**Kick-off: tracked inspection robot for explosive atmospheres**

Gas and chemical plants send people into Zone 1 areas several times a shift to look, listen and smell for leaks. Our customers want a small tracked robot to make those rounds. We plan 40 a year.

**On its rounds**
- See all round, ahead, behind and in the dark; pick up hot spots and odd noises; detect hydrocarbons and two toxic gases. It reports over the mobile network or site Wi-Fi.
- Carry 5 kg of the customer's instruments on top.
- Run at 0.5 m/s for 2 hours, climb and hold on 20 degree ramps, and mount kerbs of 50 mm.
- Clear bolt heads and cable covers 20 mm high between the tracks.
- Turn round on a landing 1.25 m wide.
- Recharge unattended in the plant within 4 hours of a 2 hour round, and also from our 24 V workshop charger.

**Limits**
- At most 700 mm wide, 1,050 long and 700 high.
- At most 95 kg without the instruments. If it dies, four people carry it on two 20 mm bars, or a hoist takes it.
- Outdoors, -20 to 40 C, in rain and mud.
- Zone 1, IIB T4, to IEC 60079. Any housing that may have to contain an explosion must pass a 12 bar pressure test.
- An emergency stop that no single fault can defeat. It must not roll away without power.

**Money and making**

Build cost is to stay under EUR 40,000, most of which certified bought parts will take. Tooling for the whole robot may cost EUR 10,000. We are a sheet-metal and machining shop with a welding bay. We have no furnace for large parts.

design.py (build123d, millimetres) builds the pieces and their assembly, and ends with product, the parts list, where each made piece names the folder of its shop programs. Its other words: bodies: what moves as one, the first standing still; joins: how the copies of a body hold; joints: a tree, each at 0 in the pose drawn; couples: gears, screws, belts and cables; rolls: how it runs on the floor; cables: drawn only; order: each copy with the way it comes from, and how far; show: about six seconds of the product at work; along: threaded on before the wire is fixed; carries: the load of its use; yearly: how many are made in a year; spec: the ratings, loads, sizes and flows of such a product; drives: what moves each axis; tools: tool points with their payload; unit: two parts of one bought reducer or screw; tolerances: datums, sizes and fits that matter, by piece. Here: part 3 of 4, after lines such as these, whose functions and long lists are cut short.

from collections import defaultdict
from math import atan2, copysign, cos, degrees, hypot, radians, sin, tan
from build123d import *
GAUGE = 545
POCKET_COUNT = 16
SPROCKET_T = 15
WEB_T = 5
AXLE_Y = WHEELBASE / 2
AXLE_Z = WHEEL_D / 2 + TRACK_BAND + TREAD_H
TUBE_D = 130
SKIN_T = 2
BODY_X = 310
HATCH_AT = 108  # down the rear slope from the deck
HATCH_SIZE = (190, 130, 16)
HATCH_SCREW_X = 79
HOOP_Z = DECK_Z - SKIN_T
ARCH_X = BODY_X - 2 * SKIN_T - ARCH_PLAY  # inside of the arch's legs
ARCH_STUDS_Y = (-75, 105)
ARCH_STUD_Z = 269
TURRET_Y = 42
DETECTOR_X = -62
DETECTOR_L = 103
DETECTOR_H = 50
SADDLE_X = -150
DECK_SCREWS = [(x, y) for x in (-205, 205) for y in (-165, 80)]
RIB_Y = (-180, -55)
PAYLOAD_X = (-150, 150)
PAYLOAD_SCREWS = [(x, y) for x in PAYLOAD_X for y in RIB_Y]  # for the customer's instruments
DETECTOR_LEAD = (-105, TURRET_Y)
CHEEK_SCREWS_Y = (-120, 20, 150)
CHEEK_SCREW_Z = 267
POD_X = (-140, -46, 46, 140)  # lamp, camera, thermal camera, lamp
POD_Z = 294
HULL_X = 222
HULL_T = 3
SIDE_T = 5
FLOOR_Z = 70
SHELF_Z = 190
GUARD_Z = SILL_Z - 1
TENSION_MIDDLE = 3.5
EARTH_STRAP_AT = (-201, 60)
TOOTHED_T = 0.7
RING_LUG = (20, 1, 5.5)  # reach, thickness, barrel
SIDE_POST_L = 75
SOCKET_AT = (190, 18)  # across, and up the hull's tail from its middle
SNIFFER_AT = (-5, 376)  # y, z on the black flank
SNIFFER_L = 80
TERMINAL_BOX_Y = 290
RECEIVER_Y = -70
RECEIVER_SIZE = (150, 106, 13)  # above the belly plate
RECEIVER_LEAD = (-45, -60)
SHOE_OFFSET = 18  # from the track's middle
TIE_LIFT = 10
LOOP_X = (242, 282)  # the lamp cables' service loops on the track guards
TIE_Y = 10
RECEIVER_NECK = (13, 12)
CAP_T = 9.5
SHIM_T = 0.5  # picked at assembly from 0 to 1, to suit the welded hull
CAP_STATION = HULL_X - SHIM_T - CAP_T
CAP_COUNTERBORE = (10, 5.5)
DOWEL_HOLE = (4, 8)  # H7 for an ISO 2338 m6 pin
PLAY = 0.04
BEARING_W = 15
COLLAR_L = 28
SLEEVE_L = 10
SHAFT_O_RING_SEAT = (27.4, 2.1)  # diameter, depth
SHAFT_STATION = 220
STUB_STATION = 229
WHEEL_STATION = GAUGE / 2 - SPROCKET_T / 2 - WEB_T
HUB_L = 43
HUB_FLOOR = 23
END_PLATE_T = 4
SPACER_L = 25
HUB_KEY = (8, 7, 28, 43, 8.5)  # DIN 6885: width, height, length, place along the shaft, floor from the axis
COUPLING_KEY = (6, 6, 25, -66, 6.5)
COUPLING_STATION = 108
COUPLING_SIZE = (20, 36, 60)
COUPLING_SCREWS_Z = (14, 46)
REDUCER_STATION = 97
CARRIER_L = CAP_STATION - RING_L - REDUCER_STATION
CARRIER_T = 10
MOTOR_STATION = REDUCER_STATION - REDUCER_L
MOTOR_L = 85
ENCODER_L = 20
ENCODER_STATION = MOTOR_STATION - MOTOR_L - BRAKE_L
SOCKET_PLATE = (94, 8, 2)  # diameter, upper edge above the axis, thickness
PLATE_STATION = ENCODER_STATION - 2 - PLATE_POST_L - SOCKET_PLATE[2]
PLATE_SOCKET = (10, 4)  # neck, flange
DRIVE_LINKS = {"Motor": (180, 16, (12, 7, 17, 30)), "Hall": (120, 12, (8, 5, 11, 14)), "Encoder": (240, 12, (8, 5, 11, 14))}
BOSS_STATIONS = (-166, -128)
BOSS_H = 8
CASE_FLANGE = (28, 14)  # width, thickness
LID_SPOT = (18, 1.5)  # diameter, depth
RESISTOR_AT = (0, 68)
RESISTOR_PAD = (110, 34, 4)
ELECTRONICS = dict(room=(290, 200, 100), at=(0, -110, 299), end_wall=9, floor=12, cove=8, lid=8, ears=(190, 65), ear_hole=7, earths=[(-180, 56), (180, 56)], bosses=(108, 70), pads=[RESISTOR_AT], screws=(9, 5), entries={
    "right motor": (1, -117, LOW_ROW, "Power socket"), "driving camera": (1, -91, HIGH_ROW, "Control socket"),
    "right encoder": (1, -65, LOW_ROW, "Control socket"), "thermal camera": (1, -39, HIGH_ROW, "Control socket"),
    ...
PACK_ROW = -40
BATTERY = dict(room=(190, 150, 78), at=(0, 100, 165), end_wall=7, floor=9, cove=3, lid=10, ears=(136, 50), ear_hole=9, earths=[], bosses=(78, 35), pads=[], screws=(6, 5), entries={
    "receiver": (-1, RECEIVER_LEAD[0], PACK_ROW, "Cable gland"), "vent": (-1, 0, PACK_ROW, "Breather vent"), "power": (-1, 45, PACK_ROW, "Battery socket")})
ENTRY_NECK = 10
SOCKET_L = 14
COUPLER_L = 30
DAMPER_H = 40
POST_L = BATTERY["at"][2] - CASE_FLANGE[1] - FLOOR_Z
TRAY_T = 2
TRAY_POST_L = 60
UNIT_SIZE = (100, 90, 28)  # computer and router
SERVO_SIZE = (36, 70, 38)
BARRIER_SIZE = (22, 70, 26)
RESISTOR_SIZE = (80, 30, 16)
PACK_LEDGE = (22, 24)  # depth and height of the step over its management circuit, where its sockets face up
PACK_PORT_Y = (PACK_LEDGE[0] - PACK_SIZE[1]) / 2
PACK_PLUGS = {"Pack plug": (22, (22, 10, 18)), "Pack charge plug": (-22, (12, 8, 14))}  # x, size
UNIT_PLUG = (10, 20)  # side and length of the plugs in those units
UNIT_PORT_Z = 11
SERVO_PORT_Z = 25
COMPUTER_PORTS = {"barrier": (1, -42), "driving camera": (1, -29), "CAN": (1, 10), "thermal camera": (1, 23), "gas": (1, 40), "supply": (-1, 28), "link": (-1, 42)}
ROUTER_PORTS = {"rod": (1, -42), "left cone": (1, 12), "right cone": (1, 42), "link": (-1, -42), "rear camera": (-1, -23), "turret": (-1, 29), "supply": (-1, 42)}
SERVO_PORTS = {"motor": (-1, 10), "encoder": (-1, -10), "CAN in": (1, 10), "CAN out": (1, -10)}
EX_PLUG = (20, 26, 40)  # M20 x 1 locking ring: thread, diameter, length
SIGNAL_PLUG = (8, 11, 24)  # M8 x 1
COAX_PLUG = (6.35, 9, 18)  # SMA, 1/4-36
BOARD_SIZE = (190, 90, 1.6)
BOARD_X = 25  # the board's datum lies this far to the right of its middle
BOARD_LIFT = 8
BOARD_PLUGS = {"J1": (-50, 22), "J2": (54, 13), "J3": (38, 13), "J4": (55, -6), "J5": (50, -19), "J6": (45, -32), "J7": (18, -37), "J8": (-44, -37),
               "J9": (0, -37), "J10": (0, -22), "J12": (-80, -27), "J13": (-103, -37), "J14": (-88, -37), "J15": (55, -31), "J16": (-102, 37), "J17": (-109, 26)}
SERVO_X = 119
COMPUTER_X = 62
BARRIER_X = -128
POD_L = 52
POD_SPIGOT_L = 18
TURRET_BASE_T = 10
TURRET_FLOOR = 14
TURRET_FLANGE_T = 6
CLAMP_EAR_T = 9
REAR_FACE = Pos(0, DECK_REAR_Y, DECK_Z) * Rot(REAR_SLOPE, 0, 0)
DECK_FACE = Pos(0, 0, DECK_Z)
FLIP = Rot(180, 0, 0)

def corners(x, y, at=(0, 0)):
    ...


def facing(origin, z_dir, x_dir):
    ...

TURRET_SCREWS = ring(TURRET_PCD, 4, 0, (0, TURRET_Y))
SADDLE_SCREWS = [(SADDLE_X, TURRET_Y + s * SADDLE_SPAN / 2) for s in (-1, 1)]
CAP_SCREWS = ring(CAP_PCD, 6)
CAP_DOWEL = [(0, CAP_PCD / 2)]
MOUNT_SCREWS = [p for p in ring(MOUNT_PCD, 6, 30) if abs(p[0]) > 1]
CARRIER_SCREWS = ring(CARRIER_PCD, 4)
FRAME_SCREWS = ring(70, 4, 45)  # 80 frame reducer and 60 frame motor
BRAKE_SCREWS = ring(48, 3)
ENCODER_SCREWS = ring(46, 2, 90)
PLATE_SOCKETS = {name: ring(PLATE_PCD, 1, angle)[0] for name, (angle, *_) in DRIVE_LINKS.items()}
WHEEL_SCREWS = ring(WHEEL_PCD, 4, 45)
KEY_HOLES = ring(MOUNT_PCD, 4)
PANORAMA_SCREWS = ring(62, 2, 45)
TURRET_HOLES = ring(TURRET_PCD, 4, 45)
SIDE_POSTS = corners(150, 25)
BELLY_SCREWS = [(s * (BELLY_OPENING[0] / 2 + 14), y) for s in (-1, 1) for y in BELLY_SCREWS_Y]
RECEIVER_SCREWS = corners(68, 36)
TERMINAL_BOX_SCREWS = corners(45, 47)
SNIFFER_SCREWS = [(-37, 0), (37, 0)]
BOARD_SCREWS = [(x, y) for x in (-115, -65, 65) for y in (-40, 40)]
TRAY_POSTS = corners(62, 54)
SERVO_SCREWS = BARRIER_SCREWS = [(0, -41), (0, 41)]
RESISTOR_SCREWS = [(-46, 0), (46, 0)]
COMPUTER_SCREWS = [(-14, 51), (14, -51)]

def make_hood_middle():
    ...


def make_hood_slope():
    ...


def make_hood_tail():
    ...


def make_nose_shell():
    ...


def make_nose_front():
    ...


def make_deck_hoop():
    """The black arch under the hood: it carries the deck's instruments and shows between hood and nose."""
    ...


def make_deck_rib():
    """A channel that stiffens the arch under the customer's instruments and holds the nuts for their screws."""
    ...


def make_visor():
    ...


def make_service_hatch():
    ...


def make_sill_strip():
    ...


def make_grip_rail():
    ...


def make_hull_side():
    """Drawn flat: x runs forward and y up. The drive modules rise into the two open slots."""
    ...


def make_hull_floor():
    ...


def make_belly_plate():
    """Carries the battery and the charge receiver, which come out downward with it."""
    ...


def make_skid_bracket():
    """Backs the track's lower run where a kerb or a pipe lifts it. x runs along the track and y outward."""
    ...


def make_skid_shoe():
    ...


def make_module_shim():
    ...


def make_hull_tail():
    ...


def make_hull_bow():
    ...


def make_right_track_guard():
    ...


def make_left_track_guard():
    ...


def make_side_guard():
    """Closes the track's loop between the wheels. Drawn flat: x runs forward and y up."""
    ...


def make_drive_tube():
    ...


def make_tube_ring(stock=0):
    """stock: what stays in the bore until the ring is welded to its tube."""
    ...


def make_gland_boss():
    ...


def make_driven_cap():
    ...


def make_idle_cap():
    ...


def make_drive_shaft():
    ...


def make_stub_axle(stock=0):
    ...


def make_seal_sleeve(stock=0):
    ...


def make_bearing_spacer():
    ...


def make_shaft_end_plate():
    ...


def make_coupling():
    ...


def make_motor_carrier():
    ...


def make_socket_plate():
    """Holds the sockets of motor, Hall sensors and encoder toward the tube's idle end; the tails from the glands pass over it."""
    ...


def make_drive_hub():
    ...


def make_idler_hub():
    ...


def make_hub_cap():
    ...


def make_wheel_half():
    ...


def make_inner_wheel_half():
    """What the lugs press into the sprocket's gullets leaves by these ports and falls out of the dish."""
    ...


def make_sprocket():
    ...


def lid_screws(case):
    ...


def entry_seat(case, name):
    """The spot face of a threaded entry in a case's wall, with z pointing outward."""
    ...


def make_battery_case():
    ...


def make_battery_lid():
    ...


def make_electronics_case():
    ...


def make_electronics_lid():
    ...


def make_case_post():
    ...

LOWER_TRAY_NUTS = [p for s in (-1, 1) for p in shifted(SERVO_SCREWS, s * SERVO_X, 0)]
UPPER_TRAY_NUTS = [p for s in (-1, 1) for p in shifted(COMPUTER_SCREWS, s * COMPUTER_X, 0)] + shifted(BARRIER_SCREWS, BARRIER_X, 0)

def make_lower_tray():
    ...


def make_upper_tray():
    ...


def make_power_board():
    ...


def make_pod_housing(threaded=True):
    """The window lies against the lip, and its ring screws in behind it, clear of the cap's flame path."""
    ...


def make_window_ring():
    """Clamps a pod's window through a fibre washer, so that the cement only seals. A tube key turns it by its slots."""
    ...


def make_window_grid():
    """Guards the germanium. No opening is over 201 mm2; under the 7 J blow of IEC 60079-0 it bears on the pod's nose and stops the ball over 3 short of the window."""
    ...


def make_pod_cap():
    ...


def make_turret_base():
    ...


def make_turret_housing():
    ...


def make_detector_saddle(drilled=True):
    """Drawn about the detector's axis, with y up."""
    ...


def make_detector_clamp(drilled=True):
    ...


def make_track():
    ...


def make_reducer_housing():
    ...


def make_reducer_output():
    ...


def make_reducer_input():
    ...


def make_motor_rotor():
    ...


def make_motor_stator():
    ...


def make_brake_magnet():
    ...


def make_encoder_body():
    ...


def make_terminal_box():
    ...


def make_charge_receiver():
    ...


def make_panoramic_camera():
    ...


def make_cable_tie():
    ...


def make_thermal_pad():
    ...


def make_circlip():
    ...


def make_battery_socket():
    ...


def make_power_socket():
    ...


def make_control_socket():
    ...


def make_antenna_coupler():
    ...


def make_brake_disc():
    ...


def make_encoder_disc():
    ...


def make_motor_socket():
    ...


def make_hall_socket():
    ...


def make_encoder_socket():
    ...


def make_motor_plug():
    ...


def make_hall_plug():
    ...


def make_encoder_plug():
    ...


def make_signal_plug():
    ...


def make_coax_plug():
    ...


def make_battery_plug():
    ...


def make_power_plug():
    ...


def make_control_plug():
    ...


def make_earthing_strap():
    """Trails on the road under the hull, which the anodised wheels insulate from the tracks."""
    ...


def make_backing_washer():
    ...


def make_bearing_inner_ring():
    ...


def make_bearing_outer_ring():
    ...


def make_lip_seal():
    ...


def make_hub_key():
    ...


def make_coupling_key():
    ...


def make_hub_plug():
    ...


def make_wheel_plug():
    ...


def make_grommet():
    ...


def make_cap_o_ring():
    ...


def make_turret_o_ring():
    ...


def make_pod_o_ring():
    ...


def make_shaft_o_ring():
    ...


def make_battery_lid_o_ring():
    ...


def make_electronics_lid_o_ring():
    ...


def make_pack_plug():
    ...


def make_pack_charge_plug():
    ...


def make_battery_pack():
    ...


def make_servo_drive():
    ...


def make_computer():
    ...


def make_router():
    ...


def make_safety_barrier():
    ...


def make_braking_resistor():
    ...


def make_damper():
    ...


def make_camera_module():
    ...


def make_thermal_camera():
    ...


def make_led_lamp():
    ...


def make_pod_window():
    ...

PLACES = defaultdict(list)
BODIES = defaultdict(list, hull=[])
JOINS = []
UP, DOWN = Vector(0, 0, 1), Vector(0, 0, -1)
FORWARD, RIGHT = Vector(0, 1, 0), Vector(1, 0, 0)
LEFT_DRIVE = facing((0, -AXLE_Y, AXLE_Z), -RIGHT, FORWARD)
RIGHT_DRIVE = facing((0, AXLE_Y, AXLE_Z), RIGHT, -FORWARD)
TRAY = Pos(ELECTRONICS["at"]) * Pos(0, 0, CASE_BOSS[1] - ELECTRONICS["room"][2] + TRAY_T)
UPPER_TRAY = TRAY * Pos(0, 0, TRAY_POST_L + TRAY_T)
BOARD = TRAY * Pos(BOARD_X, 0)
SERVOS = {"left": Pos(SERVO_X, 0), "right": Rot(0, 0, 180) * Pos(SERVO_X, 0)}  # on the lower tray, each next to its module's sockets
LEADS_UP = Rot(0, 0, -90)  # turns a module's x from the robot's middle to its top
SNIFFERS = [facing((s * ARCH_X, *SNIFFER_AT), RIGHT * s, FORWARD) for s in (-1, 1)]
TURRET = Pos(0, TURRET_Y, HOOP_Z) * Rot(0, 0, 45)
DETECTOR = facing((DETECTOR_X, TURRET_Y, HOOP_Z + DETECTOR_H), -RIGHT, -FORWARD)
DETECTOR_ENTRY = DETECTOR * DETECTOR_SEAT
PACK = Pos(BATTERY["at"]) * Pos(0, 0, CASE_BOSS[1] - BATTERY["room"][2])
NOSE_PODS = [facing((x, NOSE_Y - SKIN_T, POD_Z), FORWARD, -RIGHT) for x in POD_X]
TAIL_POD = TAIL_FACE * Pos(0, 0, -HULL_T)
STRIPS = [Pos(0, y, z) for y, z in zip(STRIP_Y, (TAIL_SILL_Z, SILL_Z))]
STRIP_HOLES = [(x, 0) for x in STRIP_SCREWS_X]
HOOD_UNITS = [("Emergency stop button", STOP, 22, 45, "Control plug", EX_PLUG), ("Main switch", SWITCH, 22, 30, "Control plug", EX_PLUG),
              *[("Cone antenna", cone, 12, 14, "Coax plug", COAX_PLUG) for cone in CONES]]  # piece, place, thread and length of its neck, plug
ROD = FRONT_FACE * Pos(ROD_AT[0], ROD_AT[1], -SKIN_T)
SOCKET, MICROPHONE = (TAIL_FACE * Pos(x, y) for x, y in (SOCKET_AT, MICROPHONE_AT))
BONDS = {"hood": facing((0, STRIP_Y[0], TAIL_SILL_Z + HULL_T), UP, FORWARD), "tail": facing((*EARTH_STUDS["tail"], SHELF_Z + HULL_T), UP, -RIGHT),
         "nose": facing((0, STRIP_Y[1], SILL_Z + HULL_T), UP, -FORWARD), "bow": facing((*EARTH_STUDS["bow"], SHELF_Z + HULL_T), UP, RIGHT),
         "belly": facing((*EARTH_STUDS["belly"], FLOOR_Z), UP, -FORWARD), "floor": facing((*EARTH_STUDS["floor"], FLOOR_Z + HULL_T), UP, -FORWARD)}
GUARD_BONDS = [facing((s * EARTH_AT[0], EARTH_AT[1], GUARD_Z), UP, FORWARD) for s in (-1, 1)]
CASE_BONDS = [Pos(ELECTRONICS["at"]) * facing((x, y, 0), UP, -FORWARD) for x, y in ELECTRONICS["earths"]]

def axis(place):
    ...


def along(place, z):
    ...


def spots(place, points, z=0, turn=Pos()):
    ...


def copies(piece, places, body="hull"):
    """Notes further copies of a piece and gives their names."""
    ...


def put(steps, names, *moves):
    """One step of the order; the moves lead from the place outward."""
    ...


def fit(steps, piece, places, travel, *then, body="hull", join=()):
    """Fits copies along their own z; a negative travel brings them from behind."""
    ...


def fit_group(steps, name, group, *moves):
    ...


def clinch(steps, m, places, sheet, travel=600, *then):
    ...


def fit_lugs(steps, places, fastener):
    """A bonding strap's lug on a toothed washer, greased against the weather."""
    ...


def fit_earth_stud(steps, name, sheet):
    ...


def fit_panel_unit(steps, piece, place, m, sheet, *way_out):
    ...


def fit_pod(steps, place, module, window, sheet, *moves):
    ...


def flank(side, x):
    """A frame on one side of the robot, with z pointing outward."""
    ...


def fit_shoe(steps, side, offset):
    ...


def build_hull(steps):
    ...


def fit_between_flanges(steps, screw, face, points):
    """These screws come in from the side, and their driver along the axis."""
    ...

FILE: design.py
def build_drive(steps, frame, hand):
    """One drive module: tube, driven cap with its gearmotor, and idle cap."""
    wheel, rotor = hand + " drive wheel", hand + " rotor"
    module, unit, gear, sockets, idle = [], [], [], [], []
    out, back = axis(frame), frame * FLIP
    tube = fit(module, "Drive tube", frame * LEADS_UP, 500)
    for end in (frame, back):
        collar = fit(module, "Tube ring", along(end, CAP_STATION), 60, join=(tube, "weld"))
        fit(module, "Dowel", spots(end, CAP_DOWEL, CAP_STATION + 1 - DOWEL_HOLE[1]), 60, join=(collar, "press"))
    bosses = [along(frame * LEADS_UP, z) * Pos(TUBE_D / 2, 0) * Rot(0, 90, 0) for z in BOSS_STATIONS]
    fit(module, "Gland boss", bosses, 40, join=(tube, "weld"))

    cap = fit(unit, "Driven cap", along(frame, CAP_STATION), 100)
    shaft_at, inner_at = along(frame, SHAFT_STATION), along(frame, SHAFT_STATION - COLLAR_L - BEARING_W)
    shaft = fit(unit, "Drive shaft", shaft_at, 200, body=wheel)
    for place, way in ((shaft_at, 120), (inner_at, -120)):
        rings = put(unit, copies("Bearing inner ring", place, wheel) + copies("Bearing outer ring", place), out * way)
        JOINS.extend([[rings[0], shaft, "press"], [rings[1], cap, "press"]])
    fit(unit, "Circlip", along(inner_at, -1.2), -80, body=wheel)
    fit(unit, "Shaft O-ring", along(shaft_at, BEARING_W + SHAFT_O_RING_SEAT[1] / 2), 80, body=wheel)
    fit(unit, "Seal sleeve", along(shaft_at, BEARING_W), 80, body=wheel)
    fit(unit, "Lip seal", along(shaft_at, BEARING_W + 1), 80, join=(cap, "press"))
    for piece, key in (("Hub key", HUB_KEY), ("Coupling key", COUPLING_KEY)):
        fit(unit, piece, shaft_at * Pos(key[4], 0, key[3]) * Rot(0, 90, 0), 100, body=wheel)

    reducer_at, motor_at, coupling_at = (along(frame, z) for z in (REDUCER_STATION, MOTOR_STATION, COUPLING_STATION))
    put(gear, copies("Reducer housing", reducer_at) + copies("Reducer output", reducer_at, wheel) + copies("Reducer input", reducer_at, rotor), out * -200)
    fit(gear, "Coupling", coupling_at, 100, body=wheel)
    set_screws = [coupling_at * Pos(0, -(COUPLING_SIZE[0] - PLAY) / 2 - 10, z) * Rot(90, 0, 0) for z in COUPLING_SCREWS_Z]
    fit(gear, "Set screw M6x10, thread lock", set_screws[0], 60, body=wheel)
    fit(gear, "Motor carrier", reducer_at, 120)
    fit_between_flanges(gear, "Cap screw M6x20, thread lock", along(reducer_at, CARRIER_T), FRAME_SCREWS)
    fit_group(unit, hand + " reducer", gear, out * -120)
    fit_between_flanges(unit, "Cap screw M5x20, thread lock", along(reducer_at, CARRIER_L - CARRIER_T) * FLIP, CARRIER_SCREWS)
    fit(unit, "Set screw M6x10, thread lock", set_screws[1], 80, body=wheel)
    put(unit, copies("Motor stator", motor_at * LEADS_UP) + (spindle := copies("Motor rotor", motor_at, rotor)), out * -100)
    fit(unit, "Cap screw M5x20, thread lock", spots(motor_at, FRAME_SCREWS, -8, FLIP), 180)
    brake_at, encoder_at, plate_at = (along(frame * LEADS_UP, z) for z in (MOTOR_STATION - MOTOR_L, ENCODER_STATION, PLATE_STATION))
    put(unit, copies("Brake magnet", brake_at) + copies("Brake disc", brake_at, rotor), out * -100)
    fit(unit, "Cap screw M3x35, thread lock", spots(encoder_at, BRAKE_SCREWS, 0, FLIP), 80)
    put(unit, copies("Encoder body", encoder_at) + copies("Encoder disc", encoder_at, rotor), out * -60)
    fit(unit, "Plate spacer, thread lock", spots(encoder_at, ENCODER_SCREWS, -2, FLIP), 60)
    fit(sockets, "Socket plate", plate_at, 60)
    seats = {name: plate_at * Pos(*at) * FLIP for name, at in PLATE_SOCKETS.items()}
    for name, seat in seats.items():
        fit_panel_unit(sockets, name + " socket", seat, DRIVE_LINKS[name][1], SOCKET_PLATE[2], 60)
    fit_group(unit, hand + " socket plate", sockets, out * -60)  # wired on the bench, where the unit is then run
    fit(unit, "Cap screw M3x8, thread lock", spots(plate_at, ENCODER_SCREWS, 0, FLIP), 60)
    JOINS.extend([name, spindle[0], "press"] for name in BODIES[rotor] if "disc" in name)  # the brake's hub is keyed and the encoder's has a set screw
    fit(unit, "Cap O-ring", along(frame, CAP_STATION - 4.2), -400)
    fit_group(module, hand + " drive unit", unit, out * 420)
    fit(module, "Cap screw M5x12, thread lock", spots(frame, CAP_SCREWS, CAP_STATION + CAP_T - CAP_COUNTERBORE[1]), 120)
    fit(module, "Cable gland M20", [along(boss, BOSS_H) for boss in bosses], 60)  # each comes on its cable, whose plugs pass the boss one by one and are drawn out of the open end
    for name, seat in seats.items():
        fit(module, name + " plug", along(seat, PLATE_SOCKET[1]), 120)

    fit(idle, "Idle cap", along(back, CAP_STATION), 100)
    fit(idle, "Shaft O-ring", along(back, STUB_STATION - SHAFT_O_RING_SEAT[1] / 2), 60)
    fit(idle, "Stub axle", along(back, STUB_STATION), 100)
    plate = along(back, CAP_STATION - CAP_T) * FLIP
    fit(idle, "Shaft end plate", plate, 60)
    fit(idle, "Cap screw M8x20, thread lock", along(plate, END_PLATE_T), 60)
    fit(idle, "Cap O-ring", along(back, CAP_STATION - 4.2), -60)
    fit_group(module, hand + " idle end", idle, out * -100)
    fit(module, "Cap screw M5x12, thread lock", spots(back, CAP_SCREWS, CAP_STATION + CAP_T - CAP_COUNTERBORE[1]), 120)

    fit_group(steps, hand + " drive module", module, *[FORWARD * TENSION_MIDDLE] * (frame is RIGHT_DRIVE), DOWN * 250)
    fit(steps, "Module shim", [flank(s, HULL_X - SHIM_T) * Pos(s * frame.position.Y, AXLE_Z) for s in (-1, 1)], DOWN * 200)
    for end in (frame, back):
        fit(steps, "Washer M8", spots(end, MOUNT_SCREWS, HULL_X + SIDE_T), 120)
        fit(steps, "Cap screw M8x16, thread lock", spots(end, MOUNT_SCREWS, HULL_X + SIDE_T + 1.6), 120)


def build_track(steps, driven, idle, hand):
    """Hubs, wheels, track and side guard of one side."""
    wheel, idler, out = hand + " drive wheel", hand + " idler wheel", axis(driven)
    seats = {wheel: along(driven, WHEEL_STATION), idler: along(idle, WHEEL_STATION) * Rot(0, 0, 180 / POCKET_COUNT)}
    hubs = {wheel: fit(steps, "Drive hub", seats[wheel], 120, body=wheel)}
    fit(steps, "Shaft end plate", along(seats[wheel], HUB_FLOOR), 60, body=wheel)
    fit(steps, "Cap screw M8x20, thread lock", along(seats[wheel], HUB_FLOOR + END_PLATE_T), 60, body=wheel)

    group, first = [], along(idle, STUB_STATION + SLEEVE_L)
    hubs[idler] = fit(group, "Idler hub", seats[idler], 120, body=idler)
    for z, way in ((0, -80), (BEARING_W + SPACER_L, 80)):
        if z:
            fit(group, "Bearing spacer", along(first, BEARING_W), 80)
        rings = put(group, copies("Bearing inner ring", along(first, z)) + copies("Bearing outer ring", along(first, z), idler), out * way)
        JOINS.append([rings[1], hubs[idler], "press"])
    fit(group, "Lip seal", along(first, -1) * FLIP, 60, body=idler, join=(hubs[idler], "press"))
    fit_group(steps, hand + " idler hub", group, out * 120)
    fit(steps, "Circlip", along(first, 2 * BEARING_W + SPACER_L), 60)

    for body, seat in seats.items():
        fit(steps, "Inner wheel half", along(seat, WEB_T) * FLIP, -120, body=body)
        fit(steps, "Sprocket", along(seat, WEB_T), 120, body=body)
    fit_shoe(steps, round(out.X), -SHOE_OFFSET)
    fit(steps, "Track", driven * Pos(AXLE_Y, 0, GAUGE / 2), 120)
    fit_shoe(steps, round(out.X), SHOE_OFFSET)
    for body, seat in seats.items():
        fit(steps, "Wheel half", along(seat, WEB_T + SPROCKET_T), 120, body=body)
        fit(steps, "Wheel screw M8x40, thread lock", spots(seat, WHEEL_SCREWS, 2 * WEB_T + SPROCKET_T), 120, body=body)
        fit(steps, "Hub cap", along(seat, HUB_L), 60, body=body, join=(hubs[body], "press"))
        fit(steps, "Hub plug", along(seat, HUB_L + 5), 60, body=body)
        fit(steps, "Wheel plug", spots(seat, KEY_HOLES, 2 * WEB_T + SPROCKET_T), 60, body=body)
    side = flank(round(out.X), HULL_X + SIDE_T) * Pos(0, AXLE_Z)
    fit(steps, "Guard spacer", spots(side, SIDE_POSTS), 120)
    fit(steps, "Side guard", along(side, SIDE_POST_L), 60)
    fit(steps, "Earth screw M5x10, thread lock", spots(side, SIDE_POSTS, SIDE_POST_L + SKIN_T), 60)  # they bond the guard through its bare spacers


def entry(name, case=ELECTRONICS):
    return Pos(case["at"]) * entry_seat(case, name)


def fit_entries(steps, case):
    """Glands with their cables, sockets and vent, a wall and a kind at a time."""
    lots = defaultdict(list)
    for name, (way, _, _, fitting) in case["entries"].items():
        lots[fitting, way].append(entry(name, case))
    for (fitting, _), seats in lots.items():
        fit(steps, fitting, seats, 60)


def mate(name):
    """The plug that an entry of the electronics case takes, how far from the wall it begins, and its sizes; nothing for a gland."""
    fitting = ELECTRONICS["entries"][name][3]
    if fitting == "Antenna coupler":
        return "Coax plug", COUPLER_L + 1, COAX_PLUG
    return (fitting.replace("socket", "plug"), SOCKET_L + 1, EX_PLUG) if "socket" in fitting else None


def plug_in(steps, names, *way_out):
    """Plugs cables into the closed electronics case."""
    for name in names:
        plug, start, _ = mate(name)
        fit(steps, plug, along(entry(name), start), 25, *way_out)


def close_case(steps, case, name, screw, spot=0):
    top = Pos(case["at"])
    fit(steps, name + " lid O-ring", top, 60)
    fit(steps, name + " lid", top, 60)
    fit(steps, f"Cap screw {screw}, thread lock", spots(top, lid_screws(case), case["lid"] - spot), 80)  # 18 N m, crosswise


def build_battery(steps):
    belly, group, top, under = [], [], Pos(BATTERY["at"]), Pos(0, 0, FLOOR_Z - HULL_T)
    receiver, plate = Pos(0, RECEIVER_Y, FLOOR_Z), fit(belly, "Belly plate", under, 100)
    clinch(belly, 5, spots(receiver, RECEIVER_SCREWS, -HULL_T, FLIP), plate)
    fit_earth_stud(belly, "belly", plate)
    fit(belly, "Charge receiver", receiver, 150)
    fit(belly, "Cap screw M5x20, thread lock", spots(receiver, RECEIVER_SCREWS, RECEIVER_SIZE[2]), 150)
    fit(group, "Battery case", top, 150)
    fit_entries(group, BATTERY)
    fit(group, "Battery pack", PACK, 150)  # the tails of socket and gland lie over the flange meanwhile
    fit(group, "Button screw M4x8, thread lock", spots(PACK, corners(*BATTERY["bosses"]), 2), 150)
    for plug, (x, _) in PACK_PLUGS.items():
        fit(group, plug, PACK * Pos(x, PACK_PORT_Y, PACK_LEDGE[1]), 100, join=("Battery pack-1", "press"))
    close_case(group, BATTERY, "Battery", "M8x25")
    for foot in spots(top, corners(*BATTERY["ears"]), -CASE_FLANGE[1] - POST_L):  # the bare posts and their toothed washers bond the case to the plate
        fit(belly, "Case post", foot, 300)
        fit(belly, "Toothed washer M8", along(foot, -HULL_T) * FLIP, 150)
        fit(belly, "Cap screw M8x16, thread lock", along(foot, -HULL_T - TOOTHED_T) * FLIP, 150)
    fit_group(belly, "battery", group, UP * 300)
    fit(belly, "Toothed washer M8", spots(top, corners(*BATTERY["ears"])), 300)
    fit(belly, "Cap screw M8x25, thread lock", spots(top, corners(*BATTERY["ears"]), TOOTHED_T), 300)
    fit(belly, "Battery plug", along(entry("power", BATTERY), SOCKET_L + 1), 200)
    fit_group(steps, "belly", belly, DOWN * 250)
    fit(steps, "Button screw M6x12, thread lock", spots(under, BELLY_SCREWS, 0, FLIP), 150)
    fit(steps, "Earthing strap", Pos(*EARTH_STRAP_AT, FLOOR_Z), -150)  # on a spot that is masked from the paint
    fit(steps, "Button screw M6x12, thread lock", spots(under, [EARTH_STRAP_AT], 0, FLIP), 150)


def build_electronics(steps):
    group, rack, upper, top = [], [], [], Pos(ELECTRONICS["at"])
    tray = fit(rack, "Lower tray", along(TRAY, -TRAY_T), 100)
    clinch(rack, 4, spots(TRAY, LOWER_TRAY_NUTS + TRAY_POSTS, -TRAY_T, FLIP), tray, 40)
    fit(rack, "Board standoff", spots(BOARD, BOARD_SCREWS, -TRAY_T), -40, join=(tray, "press"))
    fit(rack, "Power board", along(BOARD, BOARD_LIFT), 60)
    fit(rack, "Cap screw M3x8, thread lock", spots(BOARD, BOARD_SCREWS, BOARD_LIFT + BOARD_SIZE[2]), 60)
    for place in SERVOS.values():
        fit(rack, "Servo drive", TRAY * place, 100)
        fit(rack, "Button screw M4x8, thread lock", spots(TRAY * place, SERVO_SCREWS, 2), 100)
    fit(rack, "Tray spacer", spots(TRAY, TRAY_POSTS), 100)
    tray = fit(upper, "Upper tray", along(UPPER_TRAY, -TRAY_T), 100)
    clinch(upper, 4, spots(UPPER_TRAY, UPPER_TRAY_NUTS, -TRAY_T, FLIP), tray, 40)
    for piece, place in zip(("Computer", "Router"), spots(UPPER_TRAY, [(-COMPUTER_X, 0), (COMPUTER_X, 0)])):
        unit = fit(upper, piece, place, 60)
        fit(upper, "Thermal pad", along(place, UNIT_SIZE[2]), 60, join=(unit, "glue"))  # it sticks by its own tack; drawn free, and squeezed a fifth by the lid
        fit(upper, "Button screw M4x8, thread lock", spots(place, COMPUTER_SCREWS, 2), 60)
    barrier = UPPER_TRAY * Pos(BARRIER_X, 0)
    fit(upper, "Safety barrier", barrier, 60)
    fit(upper, "Button screw M4x8, thread lock", spots(barrier, BARRIER_SCREWS, 2), 60)

    fit(group, "Electronics case", top, 200)
    pad = top * Pos(*RESISTOR_AT, RESISTOR_PAD[2] - ELECTRONICS["room"][2])
    fit(group, "Braking resistor", pad, 150)  # on thermal paste
    fit(group, "Button screw M4x8, thread lock", spots(pad, RESISTOR_SCREWS, 2), 150)
    fit_entries(group, ELECTRONICS)
    fit_group(group, "lower rack", rack, UP * 150)
    fit(group, "Button screw M4x8, thread lock", spots(TRAY, corners(*ELECTRONICS["bosses"])), 150)
    fit_group(group, "upper rack", upper, UP * 100)
    fit(group, "Button screw M4x8, thread lock", spots(UPPER_TRAY, TRAY_POSTS), 100)
    close_case(group, ELECTRONICS, "Electronics", "M8x20", LID_SPOT[1])
    fit(steps, "Damper", spots(top, corners(*ELECTRONICS["ears"]), -CASE_FLANGE[1] - DAMPER_H), 150)
    fit_group(steps, "electronics", group, FORWARD * 10, UP * 200)
    fit(steps, "Cap screw M6x20, thread lock", spots(top, corners(*ELECTRONICS["ears"])), 100)
    fit_lugs(steps, CASE_BONDS + GUARD_BONDS, "Button screw M6x12, thread lock")
    plug_in(steps, ("left motor", "left encoder", "right motor", "right encoder", "rod", "left cone", "right cone"), UP * 200)


def build_ties(steps):
    for s, hand in ((-1, "Left"), (1, "Right")):
        fit(steps, "Cable tie", [facing((s * x, TIE_Y, GUARD_Z), UP, FORWARD) for x in LOOP_X], 100, join=(hand + " track guard-1", "glue"))

def build_sensors(steps):
    box = Pos(0, TERMINAL_BOX_Y, SHELF_Z + HULL_T)
    fit(steps, "Terminal box", box, 200)
    fit(steps, "Button screw M5x10, thread lock", spots(box, TERMINAL_BOX_SCREWS, 4), 200)
    fit_panel_unit(steps, "Charge socket", SOCKET, 22, HULL_T, 40, UP * 200)
    fit_panel_unit(steps, "Microphone", MICROPHONE, 22, HULL_T, 40, UP * 200)
    for plug, place in (("Power plug", SOCKET), ("Signal plug", MICROPHONE)):
        fit(steps, plug, along(place, -31) * FLIP, 20, UP * 200)
    fit_pod(steps, TAIL_POD, "Camera module", "Pod window", HULL_T, axis(TAIL_POD) * -30, UP * 200)
    plug_in(steps, ("rear camera",), UP * 200)


def build_arch(steps):
    arch = []
    hoop = fit(arch, "Deck hoop", Pos(), 300)
    clinch(arch, 6, spots(DECK_FACE, DECK_SCREWS + TURRET_SCREWS + SADDLE_SCREWS, -2 * SKIN_T, FLIP), hoop)
    for y, name in zip(RIB_Y, ("rear rib", "front rib")):
        group = []
        rib = fit(group, "Deck rib", Pos(0, y, HOOP_Z - SKIN_T), -200)
        clinch(group, 6, spots(DECK_FACE, [(x, y) for x in PAYLOAD_X], -3 * SKIN_T, FLIP), rib)
        fit_group(arch, name, group, DOWN * 300)
        JOINS.append([rib, hoop, "weld"])
    visor = fit(arch, "Visor", Pos(), FORWARD * 300, join=(hoop, "weld"))
    studs = [(flank(s, ARCH_X) * Pos(s * y, ARCH_STUD_Z) * FLIP, sheet) for s in (-1, 1) for y, sheet in zip(ARCH_STUDS_Y, (hoop, visor))]
    for place, sheet in studs:
        fit(arch, "Clinch stud M6", along(place, -SKIN_T), -40, join=(sheet, "press"))
    for place in SNIFFERS:
        fit(arch, "Clinch stud M5", spots(place, SNIFFER_SCREWS, SKIN_T, FLIP), -40, join=(hoop, "press"))
        fit(arch, "Toxic gas detector", place, -40, DOWN * 250)
        fit(arch, "Nut M5, thread lock", spots(place, SNIFFER_SCREWS, -4, FLIP), 40, DOWN * 250)
    fit(arch, "Rod antenna", ROD, 250)
    fit(arch, "Backing washer", along(ROD, -SKIN_T) * FLIP, 300)
    fit(arch, "Panel nut M12", along(ROD, -SKIN_T - 3) * FLIP, 300)
    fit_group(steps, "arch", arch, UP * 300)
    for place, _ in studs:  # the arch stands on its studs; their nuts bite into bare lands, and hold and bond it with or without hood and nose
        fit(steps, "Flange nut M6", along(place, HULL_T), 20, UP * 40, FORWARD * 600)
    fit(steps, "Coax plug", along(ROD, -15) * FLIP, 100, FORWARD * 400)
    for place in SNIFFERS:
        fit(steps, "Signal plug", along(place, -SNIFFER_L - 1) * FLIP, 20, FORWARD * -600)


def build_nose(steps):
    nose = []
    front = fit(nose, "Nose front", Pos(), 300)
    strip = fit(nose, "Sill strip", STRIPS[1], -100, join=(front, "weld"))
    clinch(nose, 6, spots(STRIPS[1], STRIP_HOLES, HULL_T), strip)
    fit_earth_stud(nose, "nose", strip)
    fit(nose, "Nose shell", Pos(), 300, join=(front, "weld"))
    for place, module in zip(NOSE_PODS, ("LED lamp", "Camera module", "Thermal camera", "LED lamp")):
        fit_pod(nose, place, module, "Germanium window" if module == "Thermal camera" else "Pod window", SKIN_T, FORWARD * -700)
    fit_group(steps, "nose", nose, Vector(0, 10, 25), FORWARD * 700)
    fit(steps, "Button screw M6x12, thread lock", spots(STRIPS[1], STRIP_HOLES, -HULL_T, FLIP), 300)
    for s in (-1, 1):
        fit(steps, "Button screw M6x12, thread lock", spots(flank(s, BODY_X), [(s * y, CHEEK_SCREW_Z) for y in CHEEK_SCREWS_Y]), 60)
    plug_in(steps, ("driving camera", "thermal camera"), UP * 110, FORWARD * -600)  # through the open rear of the arch


def build_hood(steps):
    hood = []
    tail = fit(hood, "Hood tail", Pos(), 300)
    strip = fit(hood, "Sill strip", STRIPS[0], -150, join=(tail, "weld"))
    clinch(hood, 6, spots(STRIPS[0], STRIP_HOLES, HULL_T), strip)
    fit_earth_stud(hood, "hood", strip)
    slope = fit(hood, "Hood slope", Pos(), 300, join=(tail, "weld"))
    JOINS.append([fit(hood, "Hood middle", Pos(), FORWARD * 300, join=(slope, "weld")), tail, "weld"])
    hatch, hatch_holes = REAR_FACE * Pos(0, -HATCH_AT), [(s * HATCH_SCREW_X, 0) for s in (-1, 1)]
    fit(hood, "Hatch standoff", spots(hatch, hatch_holes, -SKIN_T), -300, join=(slope, "press"))
    for piece, place, m, depth, plug, _ in HOOD_UNITS:
        fit_panel_unit(hood, piece, place, m, SKIN_T, 300)
        fit(hood, plug, along(place, -depth - 1) * FLIP, 300)  # plugged while the hood lies behind the robot, on its cables' service loops
    fit_group(steps, "hood", hood, FORWARD * -700)
    fit(steps, "Button screw M6x12, thread lock", spots(DECK_FACE, DECK_SCREWS + PAYLOAD_SCREWS), 200)  # the instruments' own screws replace four of them
    fit(steps, "Button screw M6x12, thread lock", spots(STRIPS[0], STRIP_HOLES[::3], -HULL_T, FLIP), 350)
    fit(steps, "Grip rail", along(STRIPS[0], -HULL_T), -350)
    fit(steps, "Button screw M6x12, thread lock", spots(STRIPS[0], STRIP_HOLES[1:3], -HULL_T - SKIN_T, FLIP), 350)
    fit(steps, "Service hatch", hatch, 200)
    fit(steps, "Earth screw M5x10, thread lock", spots(hatch, hatch_holes, HATCH_SIZE[2]), 200)


def build_deck(steps):
    base, dome, detector = [], [], []
    foot, camera = along(TURRET, TURRET_BASE_T), along(TURRET, TURRET_FLOOR)
    fit(base, "Turret base", TURRET, 100)
    fit(base, "Turret O-ring", along(foot, 3.7), 60)
    fit(base, "Panoramic camera", camera, 100)
    fit(base, "Cap screw M3x8, thread lock", spots(camera, PANORAMA_SCREWS, 2), 100)
    fit(base, "Cable gland", TURRET * FLIP, 60)
    fit_group(steps, "turret base", base, UP * 200)
    fit(dome, "Turret window", foot, -150, join=(fit(dome, "Turret housing", foot, 150), "glue"))
    fit_group(steps, "turret dome", dome, UP * 200)
    fit(steps, "Toothed washer M6", spots(foot, TURRET_HOLES, TURRET_FLANGE_T), 200)
    fit(steps, "Cap screw M6x25, thread lock", spots(foot, TURRET_HOLES, TURRET_FLANGE_T + TOOTHED_T), 200)
    plug_in(steps, ("turret",), UP * 300)
    fit(steps, "Grommet", Pos(*DETECTOR_LEAD, HOOP_Z), 200)
    saddle = along(DETECTOR, DETECTOR_X - SADDLE_X)
    fit(steps, "Detector saddle", saddle, UP * 200)
    put(detector, copies("Gas detector", DETECTOR) + copies("Gas detector weather cap", along(DETECTOR, DETECTOR_L)), UP * 200)
    fit(detector, "Control socket", DETECTOR_ENTRY, 60)
    fit_group(steps, "gas detector", detector, UP * 200)
    fit(steps, "Detector clamp", saddle, UP * 200)
    fit(steps, "Cap screw M6x65, thread lock", spots(Pos(0, 0, HOOP_Z), SADDLE_SCREWS, DETECTOR_H + CLAMP_EAR_T), 200)  # tightened to 2 N m
    fit(steps, "Control plug", along(DETECTOR_ENTRY, SOCKET_L + 1), 50, FORWARD * -600)  # from under the arch


ORDER = []
build_hull(ORDER)
build_drive(ORDER, LEFT_DRIVE, "left")
build_drive(ORDER, RIGHT_DRIVE, "right")
build_track(ORDER, LEFT_DRIVE, RIGHT_DRIVE * FLIP, "left")
build_track(ORDER, RIGHT_DRIVE, LEFT_DRIVE * FLIP, "right")
build_ties(ORDER)
build_electronics(ORDER)
build_sensors(ORDER)
build_arch(ORDER)
build_deck(ORDER)
build_nose(ORDER)
build_hood(ORDER)
build_battery(ORDER)


# ---------------------------------------------------------------- harness

def point(place, x=0, y=0, z=0):
    return (place * Pos(x, y, z)).position


def cable(d, *way, finish="black rubber"):
    """A fixed cable along straight runs, with bends of a little over three diameters between them."""
    way = [Vector(p) for p in way]
    runs = [(b - a).normalized() for a, b in zip(way, way[1:])]
    through = [(way[0], runs[0])]
    for corner, before, after in zip(way[1:], runs, runs[1:]):
        lead = 3.2 * d * tan(radians(before.get_angle(after)) / 2)
        through += [(corner - before * lead, before), (corner + after * lead, after)]
    through.append((way[-1], runs[-1]))
    return {"d": d, "finish": finish, "through": [["hull", list(p), list(v)] for p, v in through]}


def from_case(name, reach):
    """The start of a cable: in its gland or at its plug on the electronics case, and on to this far from the wall."""
    plug = mate(name)
    return point(entry(name), z=plug[1] + plug[2][2] if plug else -ENTRY_NECK), point(entry(name), z=reach)


def rising(name, reach, z):
    """The same, and then straight up to the height z."""
    start, corner = from_case(name, reach)
    return start, corner, (corner.X, corner.Y, z)


def to_module(frame, boss, z):
    """Down from the height z through one of a module's glands."""
    return [point(frame * LEADS_UP, x, 0, BOSS_STATIONS[boss]) for x in (z - AXLE_Z, GLAND_FOOT)]


def module_leads(frame):
    """The leads of motor, brake, Hall sensors and encoder to their sockets, and the tails from the glands, whose loops let each plug out of the tube by 50 or more."""
    (motor, hall, encoder), (power, signal) = PLATE_SOCKETS.values(), BOSS_STATIONS
    back, stator, pickup = PLATE_STATION + PLATE_SOCKET[0], MOTOR_STATION - MOTOR_L, ENCODER_STATION - ENCODER_L / 2
    ends = {name: PLATE_STATION - PLATE_SOCKET[1] - plug[3] for name, (_, _, plug) in DRIVE_LINKS.items()}
    leads = [(6, (*motor, stator + 7), (*motor, stator + 2), (motor[0] - 9, 0, stator - 18), (*motor, back + 6), (*motor, back)),
             (2, (-24.3, 14, stator - 12), (-33, 19, stator - 12), (motor[0], 5, back + 10), (motor[0], 5, back)),
             (3, (-14.5, 25.2, stator + 10), (-20.5, 35.5, stator + 10), (*hall, back + 10), (*hall, back)),
             (3, (23, 0, pickup), (35, 0, pickup), (35, 0, pickup + 23), (22, -35, pickup + 23), (*encoder, pickup + 23), (*encoder, back)),
             (6, (GLAND_FOOT, 0, power), (28, 0, power), (22, -32, power - 20), (-12, -36, ends["Motor"] - 20), (*motor, ends["Motor"] - 20), (*motor, ends["Motor"])),
             *[(3, (GLAND_FOOT, 2 * s, signal), (46, 2 * s, signal), (26, 46 * s, signal), (26, 46 * s, ends[name] - 12), (*at, ends[name] - 12), (*at, ends[name]))
               for name, at, s in (("Hall", hall, 1), ("Encoder", encoder, -1))]]
    return [cable(d, *[point(frame * LEADS_UP, *p) for p in way]) for d, *way in leads]


def strap(start, *way, end):
    """A bonding strap of 4 mm2 from lug to lug."""
    reach, t, barrel = RING_LUG
    first, last = ([point(lug, reach + run, 0, TOOTHED_T + (barrel + t) / 2) for run in (0, 15)] for lug in (start, end))
    return cable(3, *first, *way, *last[::-1], finish="green rubber")


def pack_tail(d, name, plug, offset, finish):
    """A core from an entry of the battery case, round a loop in the bay beside the pack, and down into its plug, which it lets rise 60 above the joint face."""
    (x, size), start = PACK_PLUGS[plug], point(entry(name, BATTERY), z=-ENTRY_NECK)
    end, bay, top = point(PACK, x - offset, PACK_PORT_Y, PACK_LEDGE[1] + size[2]), copysign(82, x), BATTERY["at"][2] - 10 + offset
    return cable(d, start - UP * offset, start + FORWARD * 18 - UP * offset, (bay + offset, start.Y + 18, start.Z - offset), (bay + offset, end.Y + 5, top),
                 (end.X, end.Y, top), end, finish=finish)


def to_pod(place, reach):
    return point(place, z=-reach), point(place, z=POD_SPIGOT_L - POD_L)


def to_panel(place, depth, plug, reach):
    return point(place, z=-reach), point(place, z=-depth - 1 - plug[2])


def to_hood(unit, reach):
    _, place, _, depth, _, plug = HOOD_UNITS[unit]
    return to_panel(place, depth, plug, reach)


def wire(d, *way, finish="grey rubber"):
    """A lead inside the electronics case, measured from the middle of the lower tray."""
    return cable(d, *[point(TRAY, *p) for p in way], finish=finish)


def from_wall(name, reach, dx=0, dz=0):
    """The start of a lead: where the cores leave a gland's compound or a socket, and this far into the case."""
    seat = TRAY.inverse() * entry(name)
    return [point(seat, z=-ENTRY_NECK - run) + Vector(dx, 0, dz) for run in (0, reach)]


def to_board(plug, z, dx=0, dy=0):
    """Down from the height z to a plug of the power board."""
    x, y = BOARD_PLUGS[plug]
    return [(BOARD_X + x + dx, y + dy, height) for height in (z, BOARD_LIFT + BOARD_SIZE[2])]


def to_port(place, size, port, z, reach):
    way, x = port
    return [point(place, x, way * (size[1] / 2 + UNIT_PLUG[1] + run), z) for run in (reach, 0)]


def to_computer(port, reach):
    return to_port(Pos(-COMPUTER_X, 0), UNIT_SIZE, COMPUTER_PORTS[port], UPPER_Z + UNIT_PORT_Z, reach)


def to_router(port, reach):
    return to_port(Pos(COMPUTER_X, 0), UNIT_SIZE, ROUTER_PORTS[port], UPPER_Z + UNIT_PORT_Z, reach)


def to_servo(hand, port, reach):
    return to_port(SERVOS[hand], SERVO_SIZE, SERVO_PORTS[port], SERVO_PORT_Z, reach)


def to_barrier(way, dx, reach):
    """Its intrinsically safe terminals face the rear (-1), 70 from the others."""
    return [(BARRIER_X + dx, way * (BARRIER_SIZE[1] / 2 + run), UPPER_Z + 16) for run in (reach, 0)]


UPPER_Z = TRAY_POST_L + TRAY_T
PACK_SOCKET = entry("power", BATTERY)
BOX_Z = SHELF_Z + HULL_T + 24
LOOP_Z = GUARD_Z + TIE_LIFT
GLAND_FOOT = TUBE_D / 2 + BOSS_H - ENTRY_NECK
PACK_Z = BATTERY["at"][2] + PACK_ROW
POLES = ((3.6, "red rubber"), (-3.6, "black rubber"))
CABLES = [
    # W1 battery; its loop lets the belly plate down by 250 to be unplugged
    cable(10, *from_case("battery", 75), (60, 140, 205), (195, 140, 205), (195, 140, PACK_Z), (195, -170, PACK_Z), (PACK_SOCKET.position.X, -170, PACK_Z),
          point(PACK_SOCKET, z=SOCKET_L + 1 + EX_PLUG[2]), finish="orange rubber"),
    *[pack_tail(4, "power", "Pack plug", offset, finish) for offset, finish in POLES],
    pack_tail(2, "power", "Pack plug", 0, "grey rubber"),  # enable loop
    cable(8, (*RECEIVER_LEAD, FLOOR_Z + RECEIVER_SIZE[2] + RECEIVER_NECK[1]), (*RECEIVER_LEAD, PACK_Z), point(entry("receiver", BATTERY), z=-ENTRY_NECK)),  # W2 induction receiver
    *[pack_tail(2.5, "receiver", "Pack charge plug", offset / 2, finish) for offset, finish in POLES],
    cable(8, *rising("charge", 60, 408), (SOCKET_AT[0] - 70, -240, 408), *to_panel(SOCKET, 30, EX_PLUG, 200)),  # W3 charge socket
    cable(9, *rising("left motor", 135, 295), *to_module(LEFT_DRIVE, 0, 295), finish="orange rubber"),  # W4
    cable(9, *from_case("right motor", 120), (-166, 220, 260), *to_module(RIGHT_DRIVE, 0, 260), finish="orange rubber"),  # W5
    cable(7, *rising("left encoder", 92, 280), *to_module(LEFT_DRIVE, 1, 280), finish="green rubber"),  # W6
    cable(7, *from_case("right encoder", 110), (-128, 230, 255), *to_module(RIGHT_DRIVE, 1, 255), finish="green rubber"),  # W7
    *module_leads(LEFT_DRIVE),
    *module_leads(RIGHT_DRIVE),
    # W8 to W11 have service loops that let the hood lie 700 behind its place
    cable(6, *rising("stop", 52, 390), (-215, -270, 390), (-215, -400, 390), (-120, -400, 340), *to_hood(0, 120)),  # W8 stop button
    cable(6, *rising("switch", 68, 370), (-200, -286, 370), (-200, -420, 370), (-120, -420, 330), *to_hood(1, 110)),  # W9 main switch
    cable(5, *rising("left cone", 68, 347), (65, -20, 347), (-140, -20, 347), (-140, -70, 347), (140, -70, 347), (140, -150, 347), (-232, -150, 347), (-232, -380, 335), *to_hood(2, 70)),  # W10 mobile antenna
    cable(5, *rising("right cone", 68, 353), (117, -40, 353), (-150, -40, 353), (-150, -190, 353), (232, -190, 353), (232, -380, 335), *to_hood(3, 70)),  # W11 mobile antenna
    cable(5, *rising("rod", 68, 380), *to_panel(ROD, 14, COAX_PLUG, 90)),  # W12 Wi-Fi antenna
    cable(6, *rising("turret", 77, 425), (0, TURRET_Y, 425), point(TURRET, z=TURRET_FLOOR)),  # W13 panoramic camera
    cable(6, *rising("driving camera", 90, 330), (215, 88, 330), (215, 180, 330), (POD_X[1], 180, 330), *to_pod(NOSE_PODS[1], 150)),  # W14 driving camera, with its service loop
    cable(6, *rising("thermal camera", 110, 345), (-250, 108, 345), (-250, 200, 345), (POD_X[2], 200, 345), *to_pod(NOSE_PODS[2], 135)),  # W15 thermal camera, likewise
    cable(6, *rising("rear camera", 77, 319), *to_pod(TAIL_POD, 142)),  # W16 rear camera
    cable(6, *from_case("microphone", 55), *to_panel(MICROPHONE, 30, SIGNAL_PLUG, 85), finish="blue rubber"),  # W17 microphone
    cable(9, *from_case("trunk", 80), (15, 190, BOX_Z), (15, TERMINAL_BOX_Y - 58, BOX_Z)),  # W18 trunk to the terminal box
    *[cable(6, (s * 78, TERMINAL_BOX_Y, BOX_Z), (s * 100, TERMINAL_BOX_Y, BOX_Z), (s * 100, TERMINAL_BOX_Y, 275), (s * LOOP_X[0], 190, 275), (s * LOOP_X[0], 130, LOOP_Z),
            (s * LOOP_X[0], -60, LOOP_Z), (s * LOOP_X[1], -60, LOOP_Z), (s * LOOP_X[1], 130, LOOP_Z), (s * LOOP_X[1], 200, POD_Z), *to_pod(pod, 125))
      for s, pod in zip((-1, 1), NOSE_PODS[::3])],  # W19, W20 lamps; their loops let the nose lie 700 ahead of its place
    *[cable(6, *rising(name, 55, SNIFFER_AT[1]), (x, -120, SNIFFER_AT[1]), *to_panel(place, SNIFFER_L, SIGNAL_PLUG, 150), finish="blue rubber")
      for name, x, place in zip(("left sniffer", "right sniffer"), (-140, 140), SNIFFERS)],  # W21, W22 toxic gas detectors
    cable(6, (-15, TERMINAL_BOX_Y - 58, BOX_Z), (-15, 150, BOX_Z), (-15, 150, 395), (*DETECTOR_LEAD, 420), point(DETECTOR_ENTRY, z=SOCKET_L + 1 + EX_PLUG[2])),  # W23 infrared gas detector
    # Bonding straps: those of hood, nose and belly plate have service loops too, and stay on while these lie beside the robot
    *[strap(ear, end=guard) for ear, guard in zip(CASE_BONDS, GUARD_BONDS)],
    strap(BONDS["hood"], (-70, -437, 319), *[(x, y, SHELF_Z + 7) for x, y in ((-70, -375), (-205, -375), (-205, -345), (60, -345), (60, -315), (-205, -315), (-205, -288))], end=BONDS["tail"]),
    strap(BONDS["nose"], *[(x, y, GUARD_Z + 6) for x, y in ((200, 345), (272, 215), (272, -40), (252, -40), (252, 200), (195, 255))], end=BONDS["bow"]),
    strap(BONDS["belly"], *[(x, y, FLOOR_Z + 7) for x, y in ((-120, -110), (-100, -215), (-185, -215))], end=BONDS["floor"]),
    # Inside the case a wiring channel 54 wide runs along each wall of entries
    *[wire(4, *from_wall("battery", 15, dx), (-25 + dx, 55, 46), *to_board("J1", 46, dx), finish=finish) for dx, finish in POLES],
    wire(2, *from_wall("battery", 8, dz=-4), (-45, 70, 30), *to_board("J14", 30)),  # enable loop
    *[wire(4, *to_board(plug, 52, dy=dy)[::-1], (x, 13 + dy, 52), (x, 13 + dy, SERVO_SIZE[2]), finish=finish) for x, plug in ((SERVO_X, "J2"), (-SERVO_X, "J3")) for dy, finish in POLES],
    *[wire(d, *from_wall(f"{hand} {port}", 12), *to_servo(hand, port, 12)) for hand in SERVOS for d, port in ((6, "motor"), (4, "encoder"))],
    wire(2, *from_wall("left motor", 6, dz=5), (95, -60, 44), *to_board("J4", 44)),  # brakes
    wire(2, *from_wall("right motor", 6, dz=5), (-90, 25, 38), *to_board("J5", 38)),
    *[wire(2, *from_wall("trunk", 25, dx), (84 + dx, 50, 42), (71 + dx, 28, 42), (71 + dx, -10, 42), *to_board(plug, 42)) for plug, dx in (("J6", -1.5), ("J15", 1.5))],
    wire(2, *from_wall("trunk", 12, dz=3), (60, 86, 44), (-22, 86, 44), *to_computer("gas", 21)),
    wire(4, *from_wall("charge", 15), (-55, -55, 42), *to_board("J12", 42)),
    wire(2, *from_wall("charge", 8, -3), (-78, -70, 28), *to_board("J13", 28)),  # pilot
    wire(3, *from_wall("stop", 15), *to_board("J7", 32)),
    wire(3, *from_wall("switch", 15), *to_board("J8", 34)),
    wire(3, *to_board("J9", 42)[::-1], (-34, -80, 42), *to_computer("supply", 15)),
    wire(3, *to_board("J10", 50)[::-1], (72, -42, 50), (104, -80, 50), *to_router("supply", 15)),
    wire(2, *to_board("J16", 48)[::-1], (BARRIER_X - 5, 60, 48), *to_barrier(1, -5, 25)),
    wire(3, *to_board("J17", 30)[::-1], (-82, RESISTOR_AT[1], 20), (-60, RESISTOR_AT[1], 6), (RESISTOR_AT[0] - RESISTOR_SIZE[0] / 2, RESISTOR_AT[1], 6)),
    *[wire(3, *from_wall(name, near), *to_barrier(-1, dx, far), finish="blue rubber")
      for name, near, dx, far in (("left sniffer", 12, -7, 25), ("microphone", 16, 0, 35), ("right sniffer", 14, 7, 22))],
    wire(3, *to_barrier(1, 0, 45)[::-1], *to_computer("barrier", 15)),
    *[wire(4, *from_wall(name, 7), *to_computer(name, 7)) for name in ("driving camera", "thermal camera")],
    *[wire(4, *from_wall(name, 7), *to_router(name, 7)) for name in ("rear camera", "turret", "rod", "left cone", "right cone")],
    wire(4, *to_computer("link", 15)[::-1], *to_router("link", 15)),  # Ethernet
    wire(3, *to_computer("CAN", 11)[::-1], (-52, 76, 50), (129, 76, 50), *to_servo("left", "CAN in", 21)),
    wire(3, *to_servo("left", "CAN out", 11)[::-1], (109, 66, 55), (80, 40, 55), (0, 35, 55), (0, 0, 57), (-129, -67, 50), *to_servo("right", "CAN in", 12)),
]


def placed(piece, shape):
    return [place * shape for place in PLACES[piece]]


if __name__ == "__main__":
    assembly = Compound(children=[
        *placed("Hood middle", make_hood_middle()),  # Hood middle
        *placed("Hood slope", make_hood_slope()),  # Hood slope
        *placed("Hood tail", make_hood_tail()),  # Hood tail
        *placed("Service hatch", make_service_hatch()),  # Service hatch
        *placed("Nose shell", make_nose_shell()),  # Nose shell
        *placed("Nose front", make_nose_front()),  # Nose front
        *placed("Deck hoop", make_deck_hoop()),  # Deck hoop
        *placed("Deck rib", make_deck_rib()),  # Deck rib
        *placed("Visor", make_visor()),  # Visor
        *placed("Sill strip", make_sill_strip()),  # Sill strip
        *placed("Hull side", make_hull_side()),  # Hull side
        *placed("Hull floor", make_hull_floor()),  # Hull floor
        *placed("Hull tail", make_hull_tail()),  # Hull tail
        *placed("Hull bow", make_hull_bow()),  # Hull bow
        *placed("Left track guard", make_left_track_guard()),  # Left track guard
        *placed("Right track guard", make_right_track_guard()),  # Right track guard
        *placed("Side guard", make_side_guard()),  # Side guard
        *placed("Belly plate", make_belly_plate()),  # Belly plate
        *placed("Skid bracket", make_skid_bracket()),  # Skid bracket
        *placed("Lower tray", make_lower_tray()),  # Lower tray
        *placed("Upper tray", make_upper_tray()),  # Upper tray
        *placed("Module shim", make_module_shim()),  # Module shim
        *placed("Drive tube", make_drive_tube()),  # Drive tube
        *placed("Tube ring", make_tube_ring()),  # Tube ring
        *placed("Gland boss", make_gland_boss()),  # Gland boss
        *placed("Grip rail", make_grip_rail()),  # Grip rail
        *placed("Drive shaft", make_drive_shaft()),  # Drive shaft
        *placed("Stub axle", make_stub_axle()),  # Stub axle
        *placed("Seal sleeve", make_seal_sleeve()),  # Seal sleeve
        *placed("Bearing spacer", make_bearing_spacer()),  # Bearing spacer
        *placed("Shaft end plate", make_shaft_end_plate()),  # Shaft end plate
        *placed("Skid shoe", make_skid_shoe()),  # Skid shoe
        *placed("Coupling", make_coupling()),  # Coupling
        *placed("Driven cap", make_driven_cap()),  # Driven cap
        *placed("Idle cap", make_idle_cap()),  # Idle cap
        *placed("Motor carrier", make_motor_carrier()),  # Motor carrier
        *placed("Case post", make_case_post()),  # Case post
        *placed("Turret base", make_turret_base()),  # Turret base
        *placed("Turret housing", make_turret_housing()),  # Turret housing
        *placed("Detector clamp", make_detector_clamp()),  # Detector clamp
        *placed("Drive hub", make_drive_hub()),  # Drive hub
        *placed("Idler hub", make_idler_hub()),  # Idler hub
        *placed("Hub cap", make_hub_cap()),  # Hub cap
        *placed("Wheel half", make_wheel_half()),  # Wheel half
        *placed("Inner wheel half", make_inner_wheel_half()),  # Inner wheel half
        *placed("Sprocket", make_sprocket()),  # Sprocket
        *placed("Battery lid", make_battery_lid()),  # Battery lid
        *placed("Electronics lid", make_electronics_lid()),  # Electronics lid
        *placed("Pod housing", make_pod_housing()),  # Pod housing
        *placed("Pod cap", make_pod_cap()),  # Pod cap
        *placed("Window ring, thread lock", make_window_ring()),  # Window ring, thread lock
        *placed("Window grid", make_window_grid()),  # Window grid
        *placed("Socket plate", make_socket_plate()),  # Socket plate
        *placed("Detector saddle", make_detector_saddle()),  # Detector saddle
        *placed("Battery case", make_battery_case()),  # Battery case
        *placed("Electronics case", make_electronics_case()),  # Electronics case
        *placed("Power board", make_power_board()),  # Power board
        *placed("Track", make_track()),  # Track
        *placed("Reducer housing", make_reducer_housing()),  # Reducer housing
        *placed("Reducer output", make_reducer_output()),  # Reducer output
        *placed("Reducer input", make_reducer_input()),  # Reducer input
        *placed("Motor stator", make_motor_stator()),  # Motor stator
        *placed("Motor rotor", make_motor_rotor()),  # Motor rotor
        *placed("Brake magnet", make_brake_magnet()),  # Brake magnet
        *placed("Brake disc", make_brake_disc()),  # Brake disc
        *placed("Encoder body", make_encoder_body()),  # Encoder body
        *placed("Encoder disc", make_encoder_disc()),  # Encoder disc
        *placed("Motor plug", make_motor_plug()),  # Motor plug
        *placed("Encoder plug", make_encoder_plug()),  # Encoder plug
        *placed("Hall plug", make_hall_plug()),  # Hall plug
        *placed("Motor socket", make_motor_socket()),  # Motor socket
        *placed("Hall socket", make_hall_socket()),  # Hall socket
        *placed("Encoder socket", make_encoder_socket()),  # Encoder socket
        *placed("Pack plug", make_pack_plug()),  # Pack plug
        *placed("Pack charge plug", make_pack_charge_plug()),  # Pack charge plug
        *placed("Antenna coupler", make_antenna_coupler()),  # Antenna coupler
        *placed("Signal plug", make_signal_plug()),  # Signal plug
        *placed("Coax plug", make_coax_plug()),  # Coax plug
        *placed("Battery plug", make_battery_plug()),  # Battery plug
        *placed("Battery socket", make_battery_socket()),  # Battery socket
        *placed("Power plug", make_power_plug()),  # Power plug
        *placed("Power socket", make_power_socket()),  # Power socket
        *placed("Control plug", make_control_plug()),  # Control plug
        *placed("Control socket", make_control_socket()),  # Control socket
        *placed("Earthing strap", make_earthing_strap()),  # Earthing strap
        *placed("Cable tie", make_cable_tie()),  # Cable tie
        *placed("Thermal pad", make_thermal_pad()),  # Thermal pad
        *placed("Backing washer", make_backing_washer()),  # Backing washer
        *placed("Bearing inner ring", make_bearing_inner_ring()),  # Bearing inner ring
        *placed("Bearing outer ring", make_bearing_outer_ring()),  # Bearing outer ring
        *placed("Lip seal", make_lip_seal()),  # Lip seal
        *placed("Circlip", make_circlip()),  # Circlip
        *placed("Hub key", make_hub_key()),  # Hub key
        *placed("Coupling key", make_coupling_key()),  # Coupling key
        *placed("Hub plug", make_hub_plug()),  # Hub plug
        *placed("Wheel plug", make_wheel_plug()),  # Wheel plug
        *placed("Grommet", make_grommet()),  # Grommet
        *placed("Cap O-ring", make_cap_o_ring()),  # Cap O-ring
        *placed("Turret O-ring", make_turret_o_ring()),  # Turret O-ring
        *placed("Pod O-ring", make_pod_o_ring()),  # Pod O-ring
        *placed("Shaft O-ring", make_shaft_o_ring()),  # Shaft O-ring
        *placed("Battery lid O-ring", make_battery_lid_o_ring()),  # Battery lid O-ring
        *placed("Electronics lid O-ring", make_electronics_lid_o_ring()),  # Electronics lid O-ring
        *placed("Battery pack", make_battery_pack()),  # Battery pack
        *placed("Charge receiver", make_charge_receiver()),  # Charge receiver
        *placed("Servo drive", make_servo_drive()),  # Servo drive
        *placed("Computer", make_computer()),  # Computer
        *placed("Router", make_router()),  # Router
        *placed("Safety barrier", make_safety_barrier()),  # Safety barrier
        *placed("Braking resistor", make_braking_resistor()),  # Braking resistor
        *placed("Terminal box", make_terminal_box()),  # Terminal box
        *placed("Damper", make_damper()),  # Damper
        *placed("Camera module", make_camera_module()),  # Camera module
        *placed("Thermal camera", make_thermal_camera()),  # Thermal camera
        *placed("LED lamp", make_led_lamp()),  # LED lamp
        *placed("Panoramic camera", make_panoramic_camera()),  # Panoramic camera
        *placed("Pod window", make_pod_window()),  # Pod window
